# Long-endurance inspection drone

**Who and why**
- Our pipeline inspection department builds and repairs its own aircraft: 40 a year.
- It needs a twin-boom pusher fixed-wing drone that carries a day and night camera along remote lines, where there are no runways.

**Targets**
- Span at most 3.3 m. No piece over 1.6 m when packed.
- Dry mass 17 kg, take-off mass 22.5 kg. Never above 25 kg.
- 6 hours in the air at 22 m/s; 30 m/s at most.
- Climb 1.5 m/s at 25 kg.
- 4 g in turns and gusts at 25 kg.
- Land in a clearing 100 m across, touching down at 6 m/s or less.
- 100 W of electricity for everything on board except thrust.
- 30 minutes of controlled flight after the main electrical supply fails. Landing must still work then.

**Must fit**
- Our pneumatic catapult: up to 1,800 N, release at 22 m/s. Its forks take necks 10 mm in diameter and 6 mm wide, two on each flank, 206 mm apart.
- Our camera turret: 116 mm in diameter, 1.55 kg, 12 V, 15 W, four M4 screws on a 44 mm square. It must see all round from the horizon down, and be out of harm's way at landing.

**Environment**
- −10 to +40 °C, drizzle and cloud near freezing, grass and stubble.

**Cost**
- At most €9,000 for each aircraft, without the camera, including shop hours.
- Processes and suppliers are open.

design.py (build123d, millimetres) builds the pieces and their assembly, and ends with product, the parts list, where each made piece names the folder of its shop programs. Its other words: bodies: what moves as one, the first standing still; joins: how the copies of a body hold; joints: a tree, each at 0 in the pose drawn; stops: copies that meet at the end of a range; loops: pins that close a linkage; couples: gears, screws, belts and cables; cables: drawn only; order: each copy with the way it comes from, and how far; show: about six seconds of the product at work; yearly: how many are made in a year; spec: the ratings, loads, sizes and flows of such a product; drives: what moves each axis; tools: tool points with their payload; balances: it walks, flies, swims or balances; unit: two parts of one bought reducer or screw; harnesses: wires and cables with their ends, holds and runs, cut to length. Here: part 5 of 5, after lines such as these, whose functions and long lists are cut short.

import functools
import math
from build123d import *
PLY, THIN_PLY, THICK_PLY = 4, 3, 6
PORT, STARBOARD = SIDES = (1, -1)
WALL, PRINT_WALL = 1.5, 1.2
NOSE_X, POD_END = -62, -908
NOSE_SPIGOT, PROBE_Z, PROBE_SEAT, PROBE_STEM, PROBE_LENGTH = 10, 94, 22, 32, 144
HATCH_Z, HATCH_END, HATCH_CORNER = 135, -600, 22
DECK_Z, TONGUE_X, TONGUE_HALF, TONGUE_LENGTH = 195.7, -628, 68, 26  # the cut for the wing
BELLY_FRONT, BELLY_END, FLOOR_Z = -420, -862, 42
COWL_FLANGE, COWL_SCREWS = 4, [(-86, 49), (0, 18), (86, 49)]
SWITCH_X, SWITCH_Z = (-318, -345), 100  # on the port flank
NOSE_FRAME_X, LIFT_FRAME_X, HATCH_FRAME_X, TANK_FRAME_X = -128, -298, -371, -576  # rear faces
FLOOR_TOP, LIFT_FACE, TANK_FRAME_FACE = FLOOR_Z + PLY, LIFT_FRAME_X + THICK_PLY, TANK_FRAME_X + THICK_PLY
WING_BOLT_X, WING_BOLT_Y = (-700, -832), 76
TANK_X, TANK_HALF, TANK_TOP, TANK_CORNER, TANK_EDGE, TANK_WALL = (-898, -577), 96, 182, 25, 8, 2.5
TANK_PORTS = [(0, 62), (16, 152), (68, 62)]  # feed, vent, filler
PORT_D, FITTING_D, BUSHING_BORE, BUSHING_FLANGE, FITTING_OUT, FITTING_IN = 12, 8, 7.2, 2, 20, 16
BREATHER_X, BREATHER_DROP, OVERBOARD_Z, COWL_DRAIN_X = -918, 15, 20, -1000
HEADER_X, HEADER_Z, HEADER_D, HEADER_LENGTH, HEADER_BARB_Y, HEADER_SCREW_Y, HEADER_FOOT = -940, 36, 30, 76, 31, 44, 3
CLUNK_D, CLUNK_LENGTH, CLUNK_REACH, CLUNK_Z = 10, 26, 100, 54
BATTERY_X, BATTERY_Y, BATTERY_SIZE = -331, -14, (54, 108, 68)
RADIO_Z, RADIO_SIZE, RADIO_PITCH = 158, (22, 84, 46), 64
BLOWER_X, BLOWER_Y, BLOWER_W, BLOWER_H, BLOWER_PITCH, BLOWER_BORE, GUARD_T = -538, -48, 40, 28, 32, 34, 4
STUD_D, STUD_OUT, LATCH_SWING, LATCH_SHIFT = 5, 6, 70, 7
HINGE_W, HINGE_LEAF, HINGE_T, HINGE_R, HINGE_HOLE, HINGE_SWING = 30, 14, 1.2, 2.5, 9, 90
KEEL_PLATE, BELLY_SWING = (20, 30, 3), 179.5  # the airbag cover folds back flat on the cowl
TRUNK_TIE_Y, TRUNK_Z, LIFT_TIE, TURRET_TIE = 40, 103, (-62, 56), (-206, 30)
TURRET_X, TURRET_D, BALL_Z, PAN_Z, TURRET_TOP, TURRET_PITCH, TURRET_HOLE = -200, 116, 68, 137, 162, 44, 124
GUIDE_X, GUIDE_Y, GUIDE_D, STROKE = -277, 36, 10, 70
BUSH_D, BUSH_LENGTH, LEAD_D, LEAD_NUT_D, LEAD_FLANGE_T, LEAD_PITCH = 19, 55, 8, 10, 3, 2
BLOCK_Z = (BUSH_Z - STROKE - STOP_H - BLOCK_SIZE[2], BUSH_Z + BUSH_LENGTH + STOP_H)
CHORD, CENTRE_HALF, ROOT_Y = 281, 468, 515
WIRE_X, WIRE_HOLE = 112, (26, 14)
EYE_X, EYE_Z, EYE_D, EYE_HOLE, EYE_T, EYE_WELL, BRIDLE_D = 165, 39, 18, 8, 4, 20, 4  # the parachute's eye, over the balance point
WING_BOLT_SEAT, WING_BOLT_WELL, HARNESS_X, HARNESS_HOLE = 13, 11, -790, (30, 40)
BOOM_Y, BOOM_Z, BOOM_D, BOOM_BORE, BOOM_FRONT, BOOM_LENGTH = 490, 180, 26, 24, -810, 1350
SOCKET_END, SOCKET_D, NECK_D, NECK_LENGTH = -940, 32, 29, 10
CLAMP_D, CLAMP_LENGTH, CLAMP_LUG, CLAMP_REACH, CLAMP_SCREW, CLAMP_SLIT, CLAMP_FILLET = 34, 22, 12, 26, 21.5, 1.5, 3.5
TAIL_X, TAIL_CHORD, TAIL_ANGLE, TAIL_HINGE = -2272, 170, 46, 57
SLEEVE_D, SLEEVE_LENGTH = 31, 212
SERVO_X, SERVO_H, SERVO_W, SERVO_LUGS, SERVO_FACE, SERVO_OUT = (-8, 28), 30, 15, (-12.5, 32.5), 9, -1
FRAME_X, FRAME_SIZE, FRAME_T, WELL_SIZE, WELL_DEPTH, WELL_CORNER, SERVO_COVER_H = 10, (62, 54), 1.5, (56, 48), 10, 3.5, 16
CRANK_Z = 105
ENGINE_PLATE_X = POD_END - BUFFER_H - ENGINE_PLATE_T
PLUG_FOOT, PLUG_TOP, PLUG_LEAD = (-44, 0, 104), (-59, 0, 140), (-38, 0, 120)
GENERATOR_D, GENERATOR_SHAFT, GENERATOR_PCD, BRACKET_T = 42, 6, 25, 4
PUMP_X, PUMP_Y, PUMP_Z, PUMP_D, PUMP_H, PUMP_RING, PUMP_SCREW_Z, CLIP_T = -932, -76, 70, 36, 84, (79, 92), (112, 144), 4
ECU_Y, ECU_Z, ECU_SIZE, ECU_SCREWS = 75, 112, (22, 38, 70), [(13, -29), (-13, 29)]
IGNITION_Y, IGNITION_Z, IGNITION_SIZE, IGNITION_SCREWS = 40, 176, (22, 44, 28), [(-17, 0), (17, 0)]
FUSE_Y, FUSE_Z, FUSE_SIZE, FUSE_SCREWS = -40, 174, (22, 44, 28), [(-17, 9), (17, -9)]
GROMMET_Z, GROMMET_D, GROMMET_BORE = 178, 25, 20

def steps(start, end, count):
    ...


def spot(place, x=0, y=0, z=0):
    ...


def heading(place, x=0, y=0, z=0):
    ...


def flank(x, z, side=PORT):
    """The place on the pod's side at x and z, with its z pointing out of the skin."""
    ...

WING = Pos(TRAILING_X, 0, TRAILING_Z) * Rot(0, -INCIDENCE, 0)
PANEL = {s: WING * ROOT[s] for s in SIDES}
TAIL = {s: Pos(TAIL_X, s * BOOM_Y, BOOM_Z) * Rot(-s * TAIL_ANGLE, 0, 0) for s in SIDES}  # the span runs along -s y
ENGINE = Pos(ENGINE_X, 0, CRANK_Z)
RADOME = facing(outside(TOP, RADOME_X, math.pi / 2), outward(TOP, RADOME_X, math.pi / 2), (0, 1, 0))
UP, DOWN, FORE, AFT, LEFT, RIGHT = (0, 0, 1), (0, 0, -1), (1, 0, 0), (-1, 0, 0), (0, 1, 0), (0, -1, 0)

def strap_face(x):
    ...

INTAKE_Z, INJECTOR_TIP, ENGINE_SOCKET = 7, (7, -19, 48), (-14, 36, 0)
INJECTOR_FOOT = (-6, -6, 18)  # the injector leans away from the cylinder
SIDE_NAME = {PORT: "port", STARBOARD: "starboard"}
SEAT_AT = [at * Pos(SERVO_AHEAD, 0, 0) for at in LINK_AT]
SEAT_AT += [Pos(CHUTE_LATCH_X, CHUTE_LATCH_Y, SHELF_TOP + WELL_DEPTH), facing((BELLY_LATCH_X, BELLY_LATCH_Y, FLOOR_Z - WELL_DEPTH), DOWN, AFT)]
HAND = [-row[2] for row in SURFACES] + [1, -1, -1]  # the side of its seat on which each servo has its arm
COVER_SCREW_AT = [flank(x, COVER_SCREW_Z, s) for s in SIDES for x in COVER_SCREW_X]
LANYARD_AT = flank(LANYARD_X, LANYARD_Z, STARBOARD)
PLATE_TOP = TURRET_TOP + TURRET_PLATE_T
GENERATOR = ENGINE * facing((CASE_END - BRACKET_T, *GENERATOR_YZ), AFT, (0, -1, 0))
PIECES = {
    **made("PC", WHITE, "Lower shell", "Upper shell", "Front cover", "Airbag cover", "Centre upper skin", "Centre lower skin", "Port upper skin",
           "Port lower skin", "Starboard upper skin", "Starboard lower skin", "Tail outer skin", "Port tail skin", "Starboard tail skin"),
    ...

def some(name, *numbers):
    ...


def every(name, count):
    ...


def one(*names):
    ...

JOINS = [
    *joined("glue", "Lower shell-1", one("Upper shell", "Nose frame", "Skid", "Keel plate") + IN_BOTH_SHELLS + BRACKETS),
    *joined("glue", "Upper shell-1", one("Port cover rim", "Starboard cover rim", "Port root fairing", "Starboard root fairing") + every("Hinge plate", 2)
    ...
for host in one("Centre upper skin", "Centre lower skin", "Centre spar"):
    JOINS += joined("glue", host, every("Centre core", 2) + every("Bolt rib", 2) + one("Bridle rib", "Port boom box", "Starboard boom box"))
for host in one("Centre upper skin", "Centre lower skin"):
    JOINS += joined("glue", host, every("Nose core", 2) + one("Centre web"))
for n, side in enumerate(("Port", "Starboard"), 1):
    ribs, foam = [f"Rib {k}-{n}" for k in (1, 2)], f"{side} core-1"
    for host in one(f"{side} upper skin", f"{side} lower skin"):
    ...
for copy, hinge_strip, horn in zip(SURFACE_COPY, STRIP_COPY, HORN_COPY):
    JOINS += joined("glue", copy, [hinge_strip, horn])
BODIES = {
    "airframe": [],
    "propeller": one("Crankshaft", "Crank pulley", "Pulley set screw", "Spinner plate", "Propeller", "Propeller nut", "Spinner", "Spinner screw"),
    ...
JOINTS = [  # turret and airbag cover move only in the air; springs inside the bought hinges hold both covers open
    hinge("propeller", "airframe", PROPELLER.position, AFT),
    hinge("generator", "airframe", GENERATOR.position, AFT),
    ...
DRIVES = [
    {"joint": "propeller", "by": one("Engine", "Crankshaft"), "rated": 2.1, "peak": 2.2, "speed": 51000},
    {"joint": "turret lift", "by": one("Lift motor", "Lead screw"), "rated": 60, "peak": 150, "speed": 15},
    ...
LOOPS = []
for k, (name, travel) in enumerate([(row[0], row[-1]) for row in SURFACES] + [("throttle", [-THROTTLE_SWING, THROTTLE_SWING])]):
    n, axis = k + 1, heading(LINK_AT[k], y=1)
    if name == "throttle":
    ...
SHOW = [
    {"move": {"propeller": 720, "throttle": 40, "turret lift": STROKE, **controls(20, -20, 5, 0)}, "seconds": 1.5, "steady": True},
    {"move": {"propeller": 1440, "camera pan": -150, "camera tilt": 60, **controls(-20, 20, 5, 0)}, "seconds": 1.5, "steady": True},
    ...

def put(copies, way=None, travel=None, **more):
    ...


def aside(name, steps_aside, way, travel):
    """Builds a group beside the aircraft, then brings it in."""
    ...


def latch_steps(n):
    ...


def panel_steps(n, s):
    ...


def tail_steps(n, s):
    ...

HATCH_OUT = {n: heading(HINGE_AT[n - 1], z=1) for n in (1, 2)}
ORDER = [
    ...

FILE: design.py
    put(one("Turret base", "Turret yoke", "Turret ball", "Daylight window", "Thermal window"), DOWN, 170), put(every("Turret screw", 4), UP),
    put("Tie mount-1", UP),
    put(every("Board spacer", 8), UP, 190), put(one("Power board", "Flight board"), UP, 190), put(every("Board screw", 8), UP),
    put("Blower-1", UP, 190), put("Blower guard-1", UP, 190), put("Airbag-1", DOWN, 50), put("Airbag ring-1", DOWN, 50), put(every("Blower screw", 4), UP, 45),
    put(every("Hem strip", 2), DOWN, 50), put(every("Hem screw", 6), DOWN),
    put("Filler cap-1", AFT), put("Fuel pump-1", DOWN, 90), put("Pump screw-1", RIGHT, 15), put("Pump nut-1", LEFT, 5),
    put(one("Engine controller", "Ignition module", "Generator fuse"), AFT, 60), put(every("Module screw", 6), AFT, 35),
    put("Cowl-1", DOWN, 70), *[put(f"Cowl screw-{n}", path=[[-12, 0, 0], [-35, -y, 0], [0, 0, 200]]) for n, (y, _) in enumerate(COWL_SCREWS, 1)],
    put("Header tank-1", path=[[-45, 0, 0], [0, 0, 200]]), put(every("Header screw", 2), AFT),
    *aside("engine", [
        put(one("Engine", "Cylinder", "Plug cap", "Air filter", "Silencer", "Crankshaft", "Throttle lever")),
        put(["Servo case-7", "Servo arm-7"], RIGHT), put(every("Throttle servo screw", 2), RIGHT),
        put(["Pushrod-7", *some("Link ball", 7, 14)], DOWN), put(some("Link screw", 7, 10), DOWN, 12),
        put(every("Engine spacer", 4), FORE), put("Engine plate-1", FORE), put(every("Engine screw", 4), FORE, 65)], AFT, 70),
    put(some("Buffer screw", 5, 6, 7, 8), AFT, 12),
    *aside("generator", [put("Generator bracket-1"), put(one("Generator stator", "Generator rotor"), AFT), put(every("Generator screw", 4), FORE)], AFT, 130),
    put(every("Bracket screw", 3), AFT, 15),
    # The endless belt won't pass the flanges of fixed pulleys: both go on with it, and then the generator is drawn out in its slots
    *aside("belt drive", [put(one("Crank pulley", "Generator pulley")), put("Belt-1", in_place="wound")], AFT, 80),
    put("Pulley set screw-1", LEFT, 12), put("Pulley set screw-2", RIGHT, 10),
    put("Spinner plate-1", AFT, 60), put("Propeller-1", AFT, 50), put("Propeller nut-1", AFT), put("Spinner-1", AFT, 100), put("Spinner screw-1", AFT, 45),
    {"group": "centre wing", "steps": [
        put("Centre spar-1"), put("Bridle rib-1", LEFT, 530), put("Bolt rib-1", LEFT, 470), put("Bolt rib-2", RIGHT, 470),
        put("Port boom box-1", LEFT, 70), put("Starboard boom box-1", RIGHT, 70),
        put("Centre lower skin-1", heading(WING, z=-1), 60), put("Centre web-1", heading(WING, z=1), 50),  # the skin, in its forming tool, clocks ribs and boxes
        put(every("Centre core", 2) + every("Nose core", 2), UP, 60), put("Centre upper skin-1", heading(WING, z=1), 60), put(every("Bolt sleeve", 4), UP, 50)]},
    put("@centre wing", path=[[-40, 0, 0], [0, 0, 90]]), put(every("Wing washer", 4), UP, 50), put(every("Wing bolt", 4), UP, 50),
    put(some("Boom clamp", 1, 2), AFT), *aside("port boom", [put("Boom-1")], AFT, 170), *aside("starboard boom", [put("Boom-2")], AFT, 170),
    put(some("Clamp screw", 1, 2), RIGHT, 15),
    {"group": "port tail", "steps": tail_steps(1, PORT)},
    *aside("tail", [*tail_steps(2, STARBOARD), put(every("Apex lug", 2), heading(TAIL[STARBOARD], y=1), 100), put("@port tail", heading(TAIL[PORT], y=1), 100),
                    put(some("Apex screw", 1, 2), heading(TAIL[PORT], z=1)), put(some("Apex screw", 3, 4), heading(TAIL[STARBOARD], z=1))], AFT, 140),
    put(some("Clamp screw", 3, 4), LEFT, 15),
    *aside("port panel", panel_steps(1, PORT), LEFT, 170), *aside("starboard panel", panel_steps(2, STARBOARD), RIGHT, 170),
    put(every("Lock screw", 2), heading(WING, z=1)),
    *aside("shelf", [put("Shelf-1"), *latch_steps(1), put("Latch guard-1", UP), put(every("Guard screw", 2), DOWN)], UP, 130),
    put(every("Shelf screw", 4), UP), put("Parachute-1", UP, 130), put("Pilot chute-1", UP, 40),
    {"group": "hatch", "steps": [
        put("Parachute hatch-1"), put("Lanyard screw-1", heading(LANYARD_AT, z=1)), put("Lanyard nut-1", heading(LANYARD_AT, z=-1), 10),
        *[step for n, out in HATCH_OUT.items() for step in (put([f"Hinge base-{n}", f"Hinge flap-{n}"], out), put(some("Hinge screw", 2 * n + 3, 2 * n + 4), out),
                                                            put(some("Hinge nut", 2 * n - 1, 2 * n), -out, 6))]]},
    put("@hatch", path=[[LATCH_SHIFT, 0, 0], [0, 0, 110]]), *[put(some("Hinge screw", 2 * n - 1, 2 * n), out) for n, out in HATCH_OUT.items()],
    {"group": "belly", "steps": [
        put("Airbag cover-1"), put("Keel plate-2", UP, 40), put(one("Belly hinge base", "Belly hinge flap"), DOWN), put(some("Belly screw", 5, 6, 7, 8), DOWN),
        put(every("Belly bumper", 2), DOWN)]},
    put("Airbag catch-1", path=[[LATCH_SHIFT, 0, 0], [0, 0, -50]]),  # latched first: the cover closes on its glue, which sets the latch
    put("@belly", DOWN, 50), put(every("Belly screw", 4), DOWN),
    *aside("cover", [put("Front cover-1"), put("Satellite receiver-1", heading(RADOME, z=1)), put("Radome-1", heading(RADOME, z=1))], UP, 110),
    *[put(f"Cover screw-{n}", heading(at, z=1)) for n, at in enumerate(COVER_SCREW_AT, 1)],
]


# ================================================================ wiring
# Rails
#   VBUS: generator through its phase fuses and the bridge, 13 to 43 V, 4 A; below that the 13.2 V battery through its switch, a 10 A fuse and a diode.
#   The converters on it are rated for 60 V
#   +12V, 5 A, converter U1: turret, radio, probe heater, and either ENGINE_12V or the blower, each behind a fuse
#   ENGINE_12V, 1.7 A, through Q1: controller, ignition, pump and injector; the safety switch and ENGINE_ON each cut it
#   +6V_PORT and +6V_STBD, 5 A each, converters U2 and U5: a side's three servos, 1.7 A under full air load and 4.5 A all stalled; the throttle is on starboard
#   +6V_LATCH, 3 A, converter U6, straight from the battery by a fuse of its own: parachute and airbag, whatever else has failed. Each of the nine servos has its fuse
#   +5V (sensors), from +12V; +3V3 (processor, lift encoder), 0.2 A, by diodes from +5V or +6V_LATCH
# Drivers, inputs and their cables
#   Aileron, flap and tail servos: processor's timers; harnesses Wing trunk, Centre wing, then panel, or boom and tail
#   Throttle servo, injector, Hall and head sensors, ignition, pump: engine controller; harnesses Engine and Engine loom
#   Lift motor and encoder: bridge U4, on the battery's rail and limited to 1 A, homes on the upper stop; harness Lift. Blower: switch Q3; harness Blower
#   Latch servos, turret (own drivers and slip ring), radio, satellite receiver, air data and probe: harnesses of their names
PINS = {  # the boards' sockets, from pin 1 on
    "generator": ["PHASE_U", "PHASE_V", "PHASE_W"],
    "battery": ["GND", "VBAT"],
    "safety": ["SAFETY_A", "SAFETY_B"],
    "engine supply": ["ENGINE_12V", "GND"],
    "blower": ["BLOWER_12V", "BLOWER"],
    "lift": ["LIFT_A", "+3V3", "ENCODER_A", "ENCODER_B", "GND", "LIFT_B"],
    "link": ["+6V_LATCH", "+6V_PORT", "+6V_STBD", "+12V", "ENGINE_ON", "BLOWER_ON", "LIFT_DOWN", "LIFT_UP",
             "+3V3", "GND", "GND", "GND", "ENCODER_A", "ENCODER_B", "BUS_SENSE", "BAT_SENSE"],
    "wing": [net for side in "PS" for servo in ("AILERON", "FLAP", "TAIL") for net in (f"{side}_{servo}", f"{side}_{servo}_6V", "GND")],
    "engine data": ["THROTTLE_6V", "GND", "THROTTLE", "ENGINE_TX", "ENGINE_RX"],
    "parachute latch": ["PARACHUTE", "PARACHUTE_6V", "GND"],
    "airbag latch": ["AIRBAG", "AIRBAG_6V", "GND"],
    "turret": ["TURRET_12V", "TURRET_TX", "VIDEO", "GND", "TURRET_RX", "GND"],
    "radio": ["RADIO_12V", "GND", "RADIO_TX", "RADIO_RX", "VIDEO", "GND"],
    "satellite": ["+5V", "SAT_TX", "SAT_RX", "SCL", "SDA", "GND"],
    "air data": ["+5V", "SCL", "SDA", "GND", None, "PROBE_12V", "GND"],
}
COLOURS = {"GND": "black", "+5V": "red", "+3V3": "orange",
           **{net: colour for nets in PINS.values() for net in nets for volts, colour in (("6V", "red"), ("12V", "yellow")) if net and volts in net}}
SERVO_AMPS = 0.4


def socket(board, ref):
    return {"board": f"{board} board-1", "ref": ref}


def end(on, by, at, out, **more):
    return {"on": on, "by": by, "at": list(at), "out": list(out), **more}


def servo_plug(k):
    seat = SEAT_AT[k]
    return end(f"Servo case-{k + 1}", "JST PA 3", spot(seat, FRAME_X, HAND[k] * (SERVO_FACE - SERVO_H), -5), heading(seat, y=-HAND[k]), row=list(heading(seat, x=1)))


def fork(at, along):
    return {"at": list(at), "along": list(along)}


def tie(copy, at, along):
    return {"tie": copy, **fork(at, along)}


def tape(copy, at, along):
    return {"by": "tape", "on": copy, **fork(at, along)}


def wires(nets, start, finish, gauge, amps, first=1, first_there=1):
    """PTFE wires from pin to pin; supplies, returns and motor leads carry the amps."""
    def load(net):
        return amps if net in COLOURS or net.startswith(("PHASE", "LIFT_A", "LIFT_B", "BLOWER", "PUMP", "INJECTOR")) else 0.01

    return [[net, f"{start}.{first + k}", f"{finish}.{first_there + k}", f"AWG{gauge} PTFE {COLOURS.get(net, ('white', 'blue', 'grey')[k % 3])}", load(net)]
            for k, net in enumerate(nets)]


def harness(name, after, ends, holds, runs, **conductors):
    return {"name": name, "after": after, "ends": ends, "holds": holds, "runs": runs, **conductors}


def braided(*via):
    return {"via": list(via), "cover": "braid"}


def ready_made(name, after, kind, d, start, finish, *via):
    return harness(name, after, {"a": start, "b": finish}, {}, [["a", *via, "b"]], cables=[{"kind": kind, "d": d, "from": "a", "to": "b"}])


def in_wing(y, x=WIRE_X, z=10, frame=WING):
    return list(spot(frame, x, y, z))


WING_PLUG = (HARNESS_X + 20, 6, 188)
# The leads of wing and tail hang 50 out of their sockets, and the boom's lead 20 out of each end: the plugs are mated in the open, and then lie inside the boom
BOOM_PLUG_X = (SOCKET_END - CLAMP_LENGTH - 50, TAIL_X + SLEEVE_LENGTH + CLAMP_LENGTH + 50)
BOOM_LEAD_LENGTH, SLACK_TURNS, SLACK_R = BOOM_LENGTH + 40, 16, 9.5
TRUNK = harness(
    "Wing trunk", "Board screw-1", {"board": socket("Flight", "J2"), "wing": end("Centre lower skin-1", "Micro-Fit 2x9", WING_PLUG, FORE, row=LEFT, mates="Centre wing.pod")},
    {"frame": tie("Tank frame-1", (TANK_FRAME_FACE + 3.2, TRUNK_TIE_Y, TRUNK_Z), RIGHT)},
    [braided("board", 110, [-512, 42, 104], [-550, 58, 104], "frame", 285, [-566, 16, 106], [-580, 9, 114], [-590, 12, 160], [-605, 20, 200], [-645, 14, 196], [-680, 9, 178], [-720, 8, 180], "wing")],
    wires=[])
CENTRE = harness(
    "Centre wing", "Centre web-1", {"pod": end("Centre lower skin-1", "Micro-Fit 2x9", WING_PLUG, AFT, row=LEFT, mates="Wing trunk.wing")},
    {"root": fork((HARNESS_X - 7, 0, 200), UP)}, [["pod", 24, "root"]], wires=[])
HARNESSES = [TRUNK, CENTRE]
for n, s in enumerate(SIDES, 1):
    side, nets = SIDE_NAME[s], PINS["wing"][9 * n - 9:9 * n]
    panel_plug, (boom_plug, tail_plug) = in_wing(s * (ROOT_Y + 2)), [(x, s * BOOM_Y, BOOM_Z) for x in BOOM_PLUG_X]
    slack = [list(spot(Pos(x, s * BOOM_Y, BOOM_Z) * Rot(90 * k, 0, 0), y=SLACK_R)) for k, x in enumerate(steps(BOOM_PLUG_X[0] - 40, BOOM_PLUG_X[1] + 40, 4 * SLACK_TURNS))]
    CENTRE["ends"] |= {f"panel{n}": end(f"Rib 1-{n}", "Micro-Fit 2x3", panel_plug, (0, -s, 0), row=FORE, mates=f"{side.title()} panel.plug"),
                       f"boom{n}": end(f"Boom-{n}", "JST PA 3", boom_plug, FORE, row=LEFT, mates=f"{side.title()} boom.front")}
    CENTRE["holds"][f"tape{n}"] = tape("Centre lower skin-1", in_wing(s * 440, z=-1.5), (0, s, 0))
    CENTRE["runs"] += [braided("root", 458, in_wing(s * WING_BOLT_Y, WIRE_X + 5), in_wing(s * 270), f"tape{n}"),
                       [f"tape{n}", 125, in_wing(s * 462, 108, 5), in_wing(s * 480, 78, 6), f"panel{n}"],  # both with slack to plug in outside
                       [f"tape{n}", 285, in_wing(s * 458, 118), [-782, s * 476, 208], [-785, s * BOOM_Y, 196], [BOOM_FRONT, s * BOOM_Y, BOOM_Z], f"boom{n}"]]
    for part, plug, gauge, pin in ((nets[:6], f"panel{n}", 24, 9 * n - 8), (nets[6:], f"boom{n}", 22, 9 * n - 2)):
        TRUNK["wires"] += wires(part, "board", "wing", gauge, SERVO_AMPS, pin, pin)
        CENTRE["wires"] += wires(part, "pod", plug, gauge, SERVO_AMPS, pin)
    HARNESSES += [
        harness(f"{side.title()} panel", f"Servo case-{n + 2}",
                {"plug": end(f"Rib 1-{n}", "Micro-Fit 2x3", panel_plug, (0, s, 0), row=FORE, mates=f"Centre wing.panel{n}"),
                 "aileron": servo_plug(n - 1), "flap": servo_plug(n + 1)},
                {"well": tape(f"Servo frame-{n + 2}", spot(SEAT_AT[n + 1], FRAME_X, 0, -WELL_DEPTH - 1.7), (0, s, 0))},
                [["plug", 88, "well", 135, "aileron"], ["flap", 52, in_wing(s * 59, 100, 5, PANEL[s]), "well"]],
                wires=wires(nets[:3], "plug", "aileron", 24, SERVO_AMPS) + wires(nets[3:6], "plug", "flap", 24, SERVO_AMPS, 4)),
        harness(f"{side.title()} boom", f"Boom-{n}",
                {"front": end(f"Boom-{n}", "JST PA 3", boom_plug, AFT, row=LEFT, mates=f"Centre wing.boom{n}"),
                 "rear": end(f"Boom-{n}", "JST PA 3", tail_plug, FORE, row=LEFT, mates=f"{side.title()} tail.plug")},
                {}, [{"via": ["front", BOOM_LEAD_LENGTH, *slack, "rear"], "cover": "twisted"}], wires=wires(nets[6:], "front", "rear", 22, SERVO_AMPS)),
        harness(f"{side.title()} tail", f"Servo case-{n + 4}",
                {"plug": end(f"Boom-{n}", "JST PA 3", tail_plug, AFT, row=LEFT, mates=f"{side.title()} boom.rear"), "servo": servo_plug(n + 3)},
                {"skin": tape(f"{side.title()} tail skin-1", in_wing(-s * 90, 100, -6.3, TAIL[s]), heading(TAIL[s], y=-s))},
                [["plug", 272, in_wing(0, 120, 0, TAIL[s]), in_wing(-s * 14, 96, 0, TAIL[s]), "skin", 64, "servo"]], wires=wires(nets[6:], "plug", "servo", 24, SERVO_AMPS)),
    ]

ECU_FACE, IGNITION_FACE, FUSE_FACE = (POD_END - size[0] for size in (ECU_SIZE, IGNITION_SIZE, FUSE_SIZE))
FUEL_HOSE = "FKM hose 6x4 black"  # petrol-proof, to 200 degrees C
HARNESSES += [
    harness("Engine", "Bracket screw-1",
            {"phases": socket("Power", "J1"), "supply": socket("Power", "J4"), "data": socket("Flight", "J3"),
             "fuse": end("Generator fuse-1", "MR30", (FUSE_FACE, FUSE_Y + 6, FUSE_Z + 2), AFT, row=UP, keyed="socket on the box"),
             "controller": end("Engine controller-1", "Micro-Fit 2x4", (ECU_FACE, ECU_Y + 5, ECU_Z + 22), AFT, row=LEFT)},
            {"frame": tie("Tank frame-1", (TANK_FRAME_FACE + 3, -TRUNK_TIE_Y, TRUNK_Z), LEFT),
             "bay": fork((-520, -42, 100), (-1, -0.5, 0)), "wall": fork((POD_END - 14, 0, GROMMET_Z), AFT)},
            [["phases", 48, "bay"], ["supply", 42, "bay"], ["data", 125, [-506, 35, 88], [-505, -15, 96], "bay"],
             braided("bay", 65, [-552, -57, 102], "frame", 425, [-566, -16, 106], [-578, -9, 110], [-600, -9, 133], [-640, -9, 173], [-700, -10, 175], [-800, -11, 175], [POD_END + 8, 0, GROMMET_Z], "wall"),
             braided("wall", 130, [-945, 14, 166], [-964, 55, 152], "controller"),
             braided("wall", 78, [-958, -16, 178], "fuse")],
            wires=wires(PINS["generator"], "phases", "fuse", 18, 4) + wires(PINS["engine supply"], "supply", "controller", 22, 1.7)
            + wires(PINS["engine data"], "data", "controller", 24, SERVO_AMPS, first_there=3)),
    harness("Generator", "Bracket screw-1",
            {"fuse": end("Generator fuse-1", "MR30", (FUSE_FACE, FUSE_Y - 8, FUSE_Z - 4), AFT, row=UP, keyed="pins on the box"),
             "generator": end("Generator stator-1", "MR30", spot(GENERATOR, 0, GENERATOR_D / 2, 4.5), UP, row=LEFT)},
            {}, [braided("fuse", 135, [-990, -50, 178], [-1038, -44, 198], "generator")], wires=wires(PINS["generator"], "fuse", "generator", 18, 4)),
    harness("Engine loom", "Bracket screw-1",
            {"controller": end("Engine controller-1", "Micro-Fit 2x7", (ECU_FACE, ECU_Y, ECU_Z - 6), AFT, row=UP), "servo": servo_plug(6),
             "engine": end("Engine-1", "Micro-Fit 2x3", spot(ENGINE, *ENGINE_SOCKET), LEFT, row=FORE),
             "ignition": end("Ignition module-1", "JST PA 3", (IGNITION_FACE, IGNITION_Y + 6, IGNITION_Z - 5), AFT, row=LEFT),
             "pump": end("Fuel pump-1", "JST PA 2", (PUMP_X - PUMP_D / 2, PUMP_Y, PUMP_Z + 72), AFT, row=UP)},
            {"fork": fork((-964, 66, 120), (-0.4, -0.6, 0.7)), "plate": tie("Engine plate-1", (ENGINE_PLATE_X - 2.3, 0, CRANK_Z + 35), RIGHT),
             "starboard": fork((-950, -34, 143), (-0.7, -0.7, 0))},
            [braided("controller", 34, "fork", 85, [-948, 28, 143], "plate", 40, "starboard"), braided("fork", 55, [-985, 66, 120], "engine"),
             braided("fork", 90, [-976, 52, 150], "ignition"), braided("starboard", 66, [-970, -62, 141], "pump"),
             braided("starboard", 90, [-980, -48, 140], [-1008, -38, 143], "servo")],
            wires=wires(["ENGINE_12V", "INJECTOR", "+5V", "CRANK", "HEAD_HEAT", "GND"], "controller", "engine", 24, 0.4)
            + wires(["ENGINE_12V", "SPARK", "GND"], "controller", "ignition", 24, 0.5, 7) + wires(["PUMP", "GND"], "controller", "pump", 24, 0.7, 10)
            + wires(["THROTTLE", "THROTTLE_6V", "GND"], "controller", "servo", 24, SERVO_AMPS, 12)),
    ready_made("Plug lead", "Bracket screw-1", "screened ignition cable", 5,
               end("Ignition module-1", "lead", (IGNITION_FACE, IGNITION_Y - 8, IGNITION_Z + 7), AFT),
               end("Plug cap-1", "lead", spot(ENGINE, *PLUG_LEAD), (18, 0, -13)), 110),
    # Each end of a fuel hose has an ear clamp, which isn't drawn
    ready_made("Fuel feed", "Header screw-1", FUEL_HOSE, 6, end("Tank fitting-1", "fitting", (TANK_X[0] - FITTING_OUT, *TANK_PORTS[0]), AFT),
               end("Header tank-1", "fitting", (HEADER_X - HEADER_D / 2 - 8, HEADER_BARB_Y, HEADER_Z), AFT), 140, [-965, -2, 62], [-998, 15, 49]),
    ready_made("Pump feed", "Header screw-1", FUEL_HOSE, 6, end("Header tank-1", "fitting", (HEADER_X - HEADER_D / 2 - 8, -HEADER_BARB_Y, HEADER_Z), AFT),
               end("Fuel pump-1", "fitting", (PUMP_X - PUMP_D / 2 - 8, PUMP_Y, PUMP_Z + 6), AFT), 110, [-996, -54, 56]),
    harness("Fuel line", "Bracket screw-1",  # in a glass-fibre fire sleeve
            {"a": end("Fuel pump-1", "fitting", (PUMP_X, PUMP_Y, PUMP_Z + PUMP_H + 6), UP),
             "b": end("Engine-1", "fitting", spot(ENGINE, *INJECTOR_TIP), Vector(INJECTOR_TIP) - Vector(INJECTOR_FOOT))},
            {}, [{"via": ["a", 145, [-946, -54, 208], "b"], "cover": "white sleeve"}], cables=[{"kind": FUEL_HOSE, "d": 6, "from": "a", "to": "b"}]),
    ready_made("Vent hose", "Cowl screw-3", FUEL_HOSE, 6, end("Vent valve-1", "fitting", (BREATHER_X, TANK_PORTS[1][0], TANK_PORTS[1][1] - BREATHER_DROP), DOWN),
               end("Cowl-1", "fitting", (BREATHER_X, TANK_PORTS[1][0], OVERBOARD_Z), UP), 118),
    harness("Link", "Board screw-1", {"power": socket("Power", "J5"), "flight": socket("Flight", "J1")}, {}, [["power", 60, [-434, 2, 102], "flight"]],
            wires=wires(PINS["link"][:4], "power", "flight", 20, 3) + wires(PINS["link"][4:9], "power", "flight", 26, 0.05, 5, 5)
            + wires(PINS["link"][9:12], "power", "flight", 20, 2.5, 10, 10) + wires(PINS["link"][12:], "power", "flight", 26, 0.01, 13, 13)),
    harness("Battery", "Board screw-1",
            {"board": socket("Power", "J2"), "battery": end("Battery-1", "XT30", (BATTERY_X - BATTERY_SIZE[0] / 2, -44, 102), AFT, row=LEFT),
             "switch": end("Switch-2", "solder", spot(flank(SWITCH_X[1], SWITCH_Z), z=-18), RIGHT, row=FORE, pitch=5)},
            {"fork": fork((-386, -8, 104), LEFT)},
            [["board", 32, "fork", 112, [-378, 40, 102], [-352, 62, 100], "switch"], ["battery", 46, [-381, -36, 103], "fork"]],
            wires=[["GND", "board.1", "battery.1", "AWG16 PTFE black", 7], ["VBAT", "board.2", "switch.1", "AWG16 PTFE red", 7],
                   ["CELLS", "battery.2", "switch.2", "AWG16 PTFE red", 7]]),
    harness("Safety switch", "Board screw-1",
            {"board": socket("Power", "J3"), "switch": end("Switch-1", "solder", spot(flank(SWITCH_X[0], SWITCH_Z), z=-18), RIGHT, row=FORE, pitch=5)},
            {"bar": tape("Hatch frame-1", (HATCH_FRAME_X - 1.2, 0, 86), LEFT)},
            [{"via": ["board", 60, [-386, -34, 84], "bar", 125, [-369, 42, 88], [-335, 54, 92], "switch"], "cover": "twisted"}],
            wires=wires(PINS["safety"], "board", "switch", 26, 0.01)),
    harness("Blower", "Blower screw-1", {"board": socket("Power", "J6"), "fan": end("Blower-1", "lead", (BLOWER_X + BLOWER_W / 2, BLOWER_Y - 8, FLOOR_TOP + 24), FORE)},
            {}, [["board", 38, [-503, -58, 84], "fan"]], wires=wires(PINS["blower"], "board", "fan", 24, 1.3)),

    harness("Parachute latch", "Board screw-1", {"board": socket("Flight", "J4"), "servo": servo_plug(7)},
            {}, [["board", 130, [-484, -4, 100], [-458, -22, 108], [-455, -28, 123], "servo"]], wires=wires(PINS["parachute latch"], "board", "servo", 24, SERVO_AMPS)),
    harness("Airbag latch", "Board screw-1", {"board": socket("Flight", "J5"), "servo": servo_plug(8)},
            {"floor": tape("Floor-1", (-498, 64, FLOOR_Z - 1.5), FORE)},
            [["board", 125, [-505, 62, 86], [-528, 56, 50], [-520, 59, 36], "floor", 50, [-474, 63, 37], "servo"]],
            wires=wires(PINS["airbag latch"], "board", "servo", 24, SERVO_AMPS)),
    harness("Lift", "Board screw-1", {"board": socket("Power", "J7"), "motor": end("Lift motor-1", "lead", (GUIDE_X, -8, BLOCK_Z[0] - 28), RIGHT)},
            {"frame": tie("Lift frame-1", (LIFT_FACE + 1.5, *LIFT_TIE), DOWN), "sill": tape("Hatch frame-1", (HATCH_FRAME_X + 2, -70, 75.6), FORE)},
            [["board", 45, [-390, -60, 84], "sill", 110, [-330, -77, 80], [-296, -68, 82], "frame", 80, [-282, -48, 30], "motor"]],
            wires=wires(PINS["lift"], "board", "motor", 26, 0.4)),
    harness("Turret", "Board screw-1", {"board": socket("Flight", "J6"), "turret": end("Turret base-1", "JST PA 6", (TURRET_X, 0, TURRET_TOP), UP, row=FORE)},
            {"frame": tie("Lift frame-1", (LIFT_FACE + 1.7, 68, 100), LEFT), "plate": tie("Tie mount-1", (*TURRET_TIE, PLATE_TOP + 5.8), RIGHT)},
            [["board", 150, [-388, 52, 104], [-369, 58, 110], [-330, 56, 112], [-296, 56, 112], "frame", 166, [-280, 82, 102], [-245, 80, 120], [-215, 68, 158], "plate", 38, [TURRET_X, 10, 177], "turret"]],
            wires=wires(PINS["turret"], "board", "turret", 24, 1.3)),
    harness("Radio", "Board screw-1",
            {"board": socket("Flight", "J7"), "radio": end("Radio-1", "JST PA 6", (HATCH_FRAME_X + PLY + 10, RADIO_SIZE[1] / 2, RADIO_Z - 8), LEFT, row=UP)},
            {}, [["board", 120, [-390, 32, 100], [-369, 46, 113], [-356, 60, 132], "radio"]], wires=wires(PINS["radio"], "board", "radio", 24, 1)),
    harness("Satellite receiver", "Board screw-1",
            {"board": socket("Flight", "J8"), "receiver": end("Satellite receiver-1", "JST GH 6", RADOME.position, heading(RADOME, z=-1), row=LEFT)},
            {"frame": tape("Lift frame-1", (LIFT_FRAME_X + 3, 78.4, 84), FORE), "flank": tape("Upper shell-1", spot(flank(-165, 102), z=-WALL - 2), (1, -0.2, 0.1))},
            [["board", 140, [-400, 68, 88], [-369, 72, 88], [-330, 74, 86], "frame", 138, "flank", 165, [-128, 64, 116], [-114, 22, 122], [-116, -2, 148], "receiver"]],
            wires=wires(PINS["satellite"], "board", "receiver", 26, 0.1)),
    harness("Air data", "Board screw-1",
            {"board": socket("Flight", "J9"), "sensor": end("Air data sensor-1", "JST GH 4", (NOSE_FRAME_X + PLY + 6, 19, PROBE_Z), LEFT, row=UP),
             "probe": end("Probe-1", "lead", (-PROBE_STEM, 0, PROBE_Z - 2.5), AFT, row=LEFT)},
            {"frame": tape("Lift frame-1", (LIFT_FRAME_X + 3, 66, 71.6), FORE), "flank": tape("Port seam strap-1", (TURRET_X, strap_face(TURRET_X) - 1.6, 74), (1, -0.15, 0)),
             "sill": tape("Hatch frame-1", (HATCH_FRAME_X + 2, 64, 75.6), FORE), "nose": fork((NOSE_FRAME_X + 8, 52, 86), (1, -0.5, 0))},
            [["board", 82, [-415, 60, 86], "sill", 78, "frame", 105, "flank", 96, "nose", 32, "sensor"], ["nose", 110, [-75, 14, 84], "probe"]],
            wires=wires(PINS["air data"][:4], "board", "sensor", 26, 0.02) + wires(PINS["air data"][5:], "board", "probe", 26, 0.5, 6)),
    *[ready_made(name, "@air data", "silicone hose 3x2", 3, end("Probe-1", "fitting", (-PROBE_STEM, s * 2, PROBE_Z + 1), AFT),
                 end("Air data sensor-1", "fitting", (NOSE_FRAME_X + PLY + 18, s * 5, PROBE_Z + 2), FORE), 78) for name, s in (("Pitot hose", PORT), ("Static hose", STARBOARD))],
]

# The parachute's aramid bridle: taped down from the hatch's notch to the eye, where it is hitched
BRIDLE = [((TANK_FRAME_FACE + 1, 0, 221), (-1, 0, 0.1)), ((TANK_FRAME_X - 2, 0, 223), (-1, 0, 0.4)), ((HATCH_END - 4, 0, 233), (-1, 0, 0.1)),
          ((TONGUE_X - TONGUE_LENGTH, 0, 234), (-1, 0, 0.06)), (spot(WING, EYE_X + EYE_HOLE / 2, 0, EYE_Z), (-1, 0, 0.06))]

product = {
    "name": "Twin-boom pusher fixed-wing observation drone",
    "yearly": 40,
    "pieces": PIECES,
    "bodies": BODIES,
    "joins": JOINS,
    "joints": JOINTS,
    "loops": LOOPS,
    "stops": [
        {"joint": "turret lift", "at": 0, "between": ["Ball bush-1", "Lift stop-3"]},
        {"joint": "turret lift", "at": STROKE, "between": ["Ball bush-1", "Lift stop-1"]},
        {"joint": "parachute hatch", "at": HINGE_SWING, "between": ["Hinge flap-1", "Hinge base-1"]},
        {"joint": "airbag cover", "at": BELLY_SWING, "between": ["Airbag cover-1", "Cowl-1"]},
    ],
    "couples": [
        {"follows": "generator", "drive": "propeller", "between": one("Generator pulley", "Crank pulley"), "belt": "Belt-1"},
        {"follows": "lift screw", "drive": "turret lift", "ratio": 360 / LEAD_PITCH, "between": one("Lead screw", "Lead nut"), "unit": True},
    ],
    "drives": DRIVES,
    "tools": [{"on": "Turret ball-1", "at": [TURRET_X + TURRET_D / 2, 0, BALL_Z], "payload_kg": 0}],  # the camera is the payload
    "balances": True,  # it flies
    "cables": [{"d": BRIDLE_D, "finish": "#e9e5d2 fabric", "through": [["airframe", list(at), way] for at, way in BRIDLE]}],
    "harnesses": HARNESSES,
    "order": ORDER,
    "show": SHOW,
    "spec": {"grams": 17000,
             "size": [None, 3300, None], "volts": 40, "watts": 100,  # the generator with the engine at 8000 rpm; the 13.2 V battery only stands by
             "hot": {"Engine-1": 80, "Cylinder-1": 160, "Silencer-1": 250},
             "flows": [{"of": "petrol", "bar": 0, "bore": 2, "in": [TANK_X[0] + CLUNK_REACH - 2, TANK_PORTS[0][0], CLUNK_Z],
                        "out": [TANK_X[0] - FITTING_OUT + 2, *TANK_PORTS[0]]}]},  # on by hose through the header tank to the pump, and at 3 bar to the injector
}
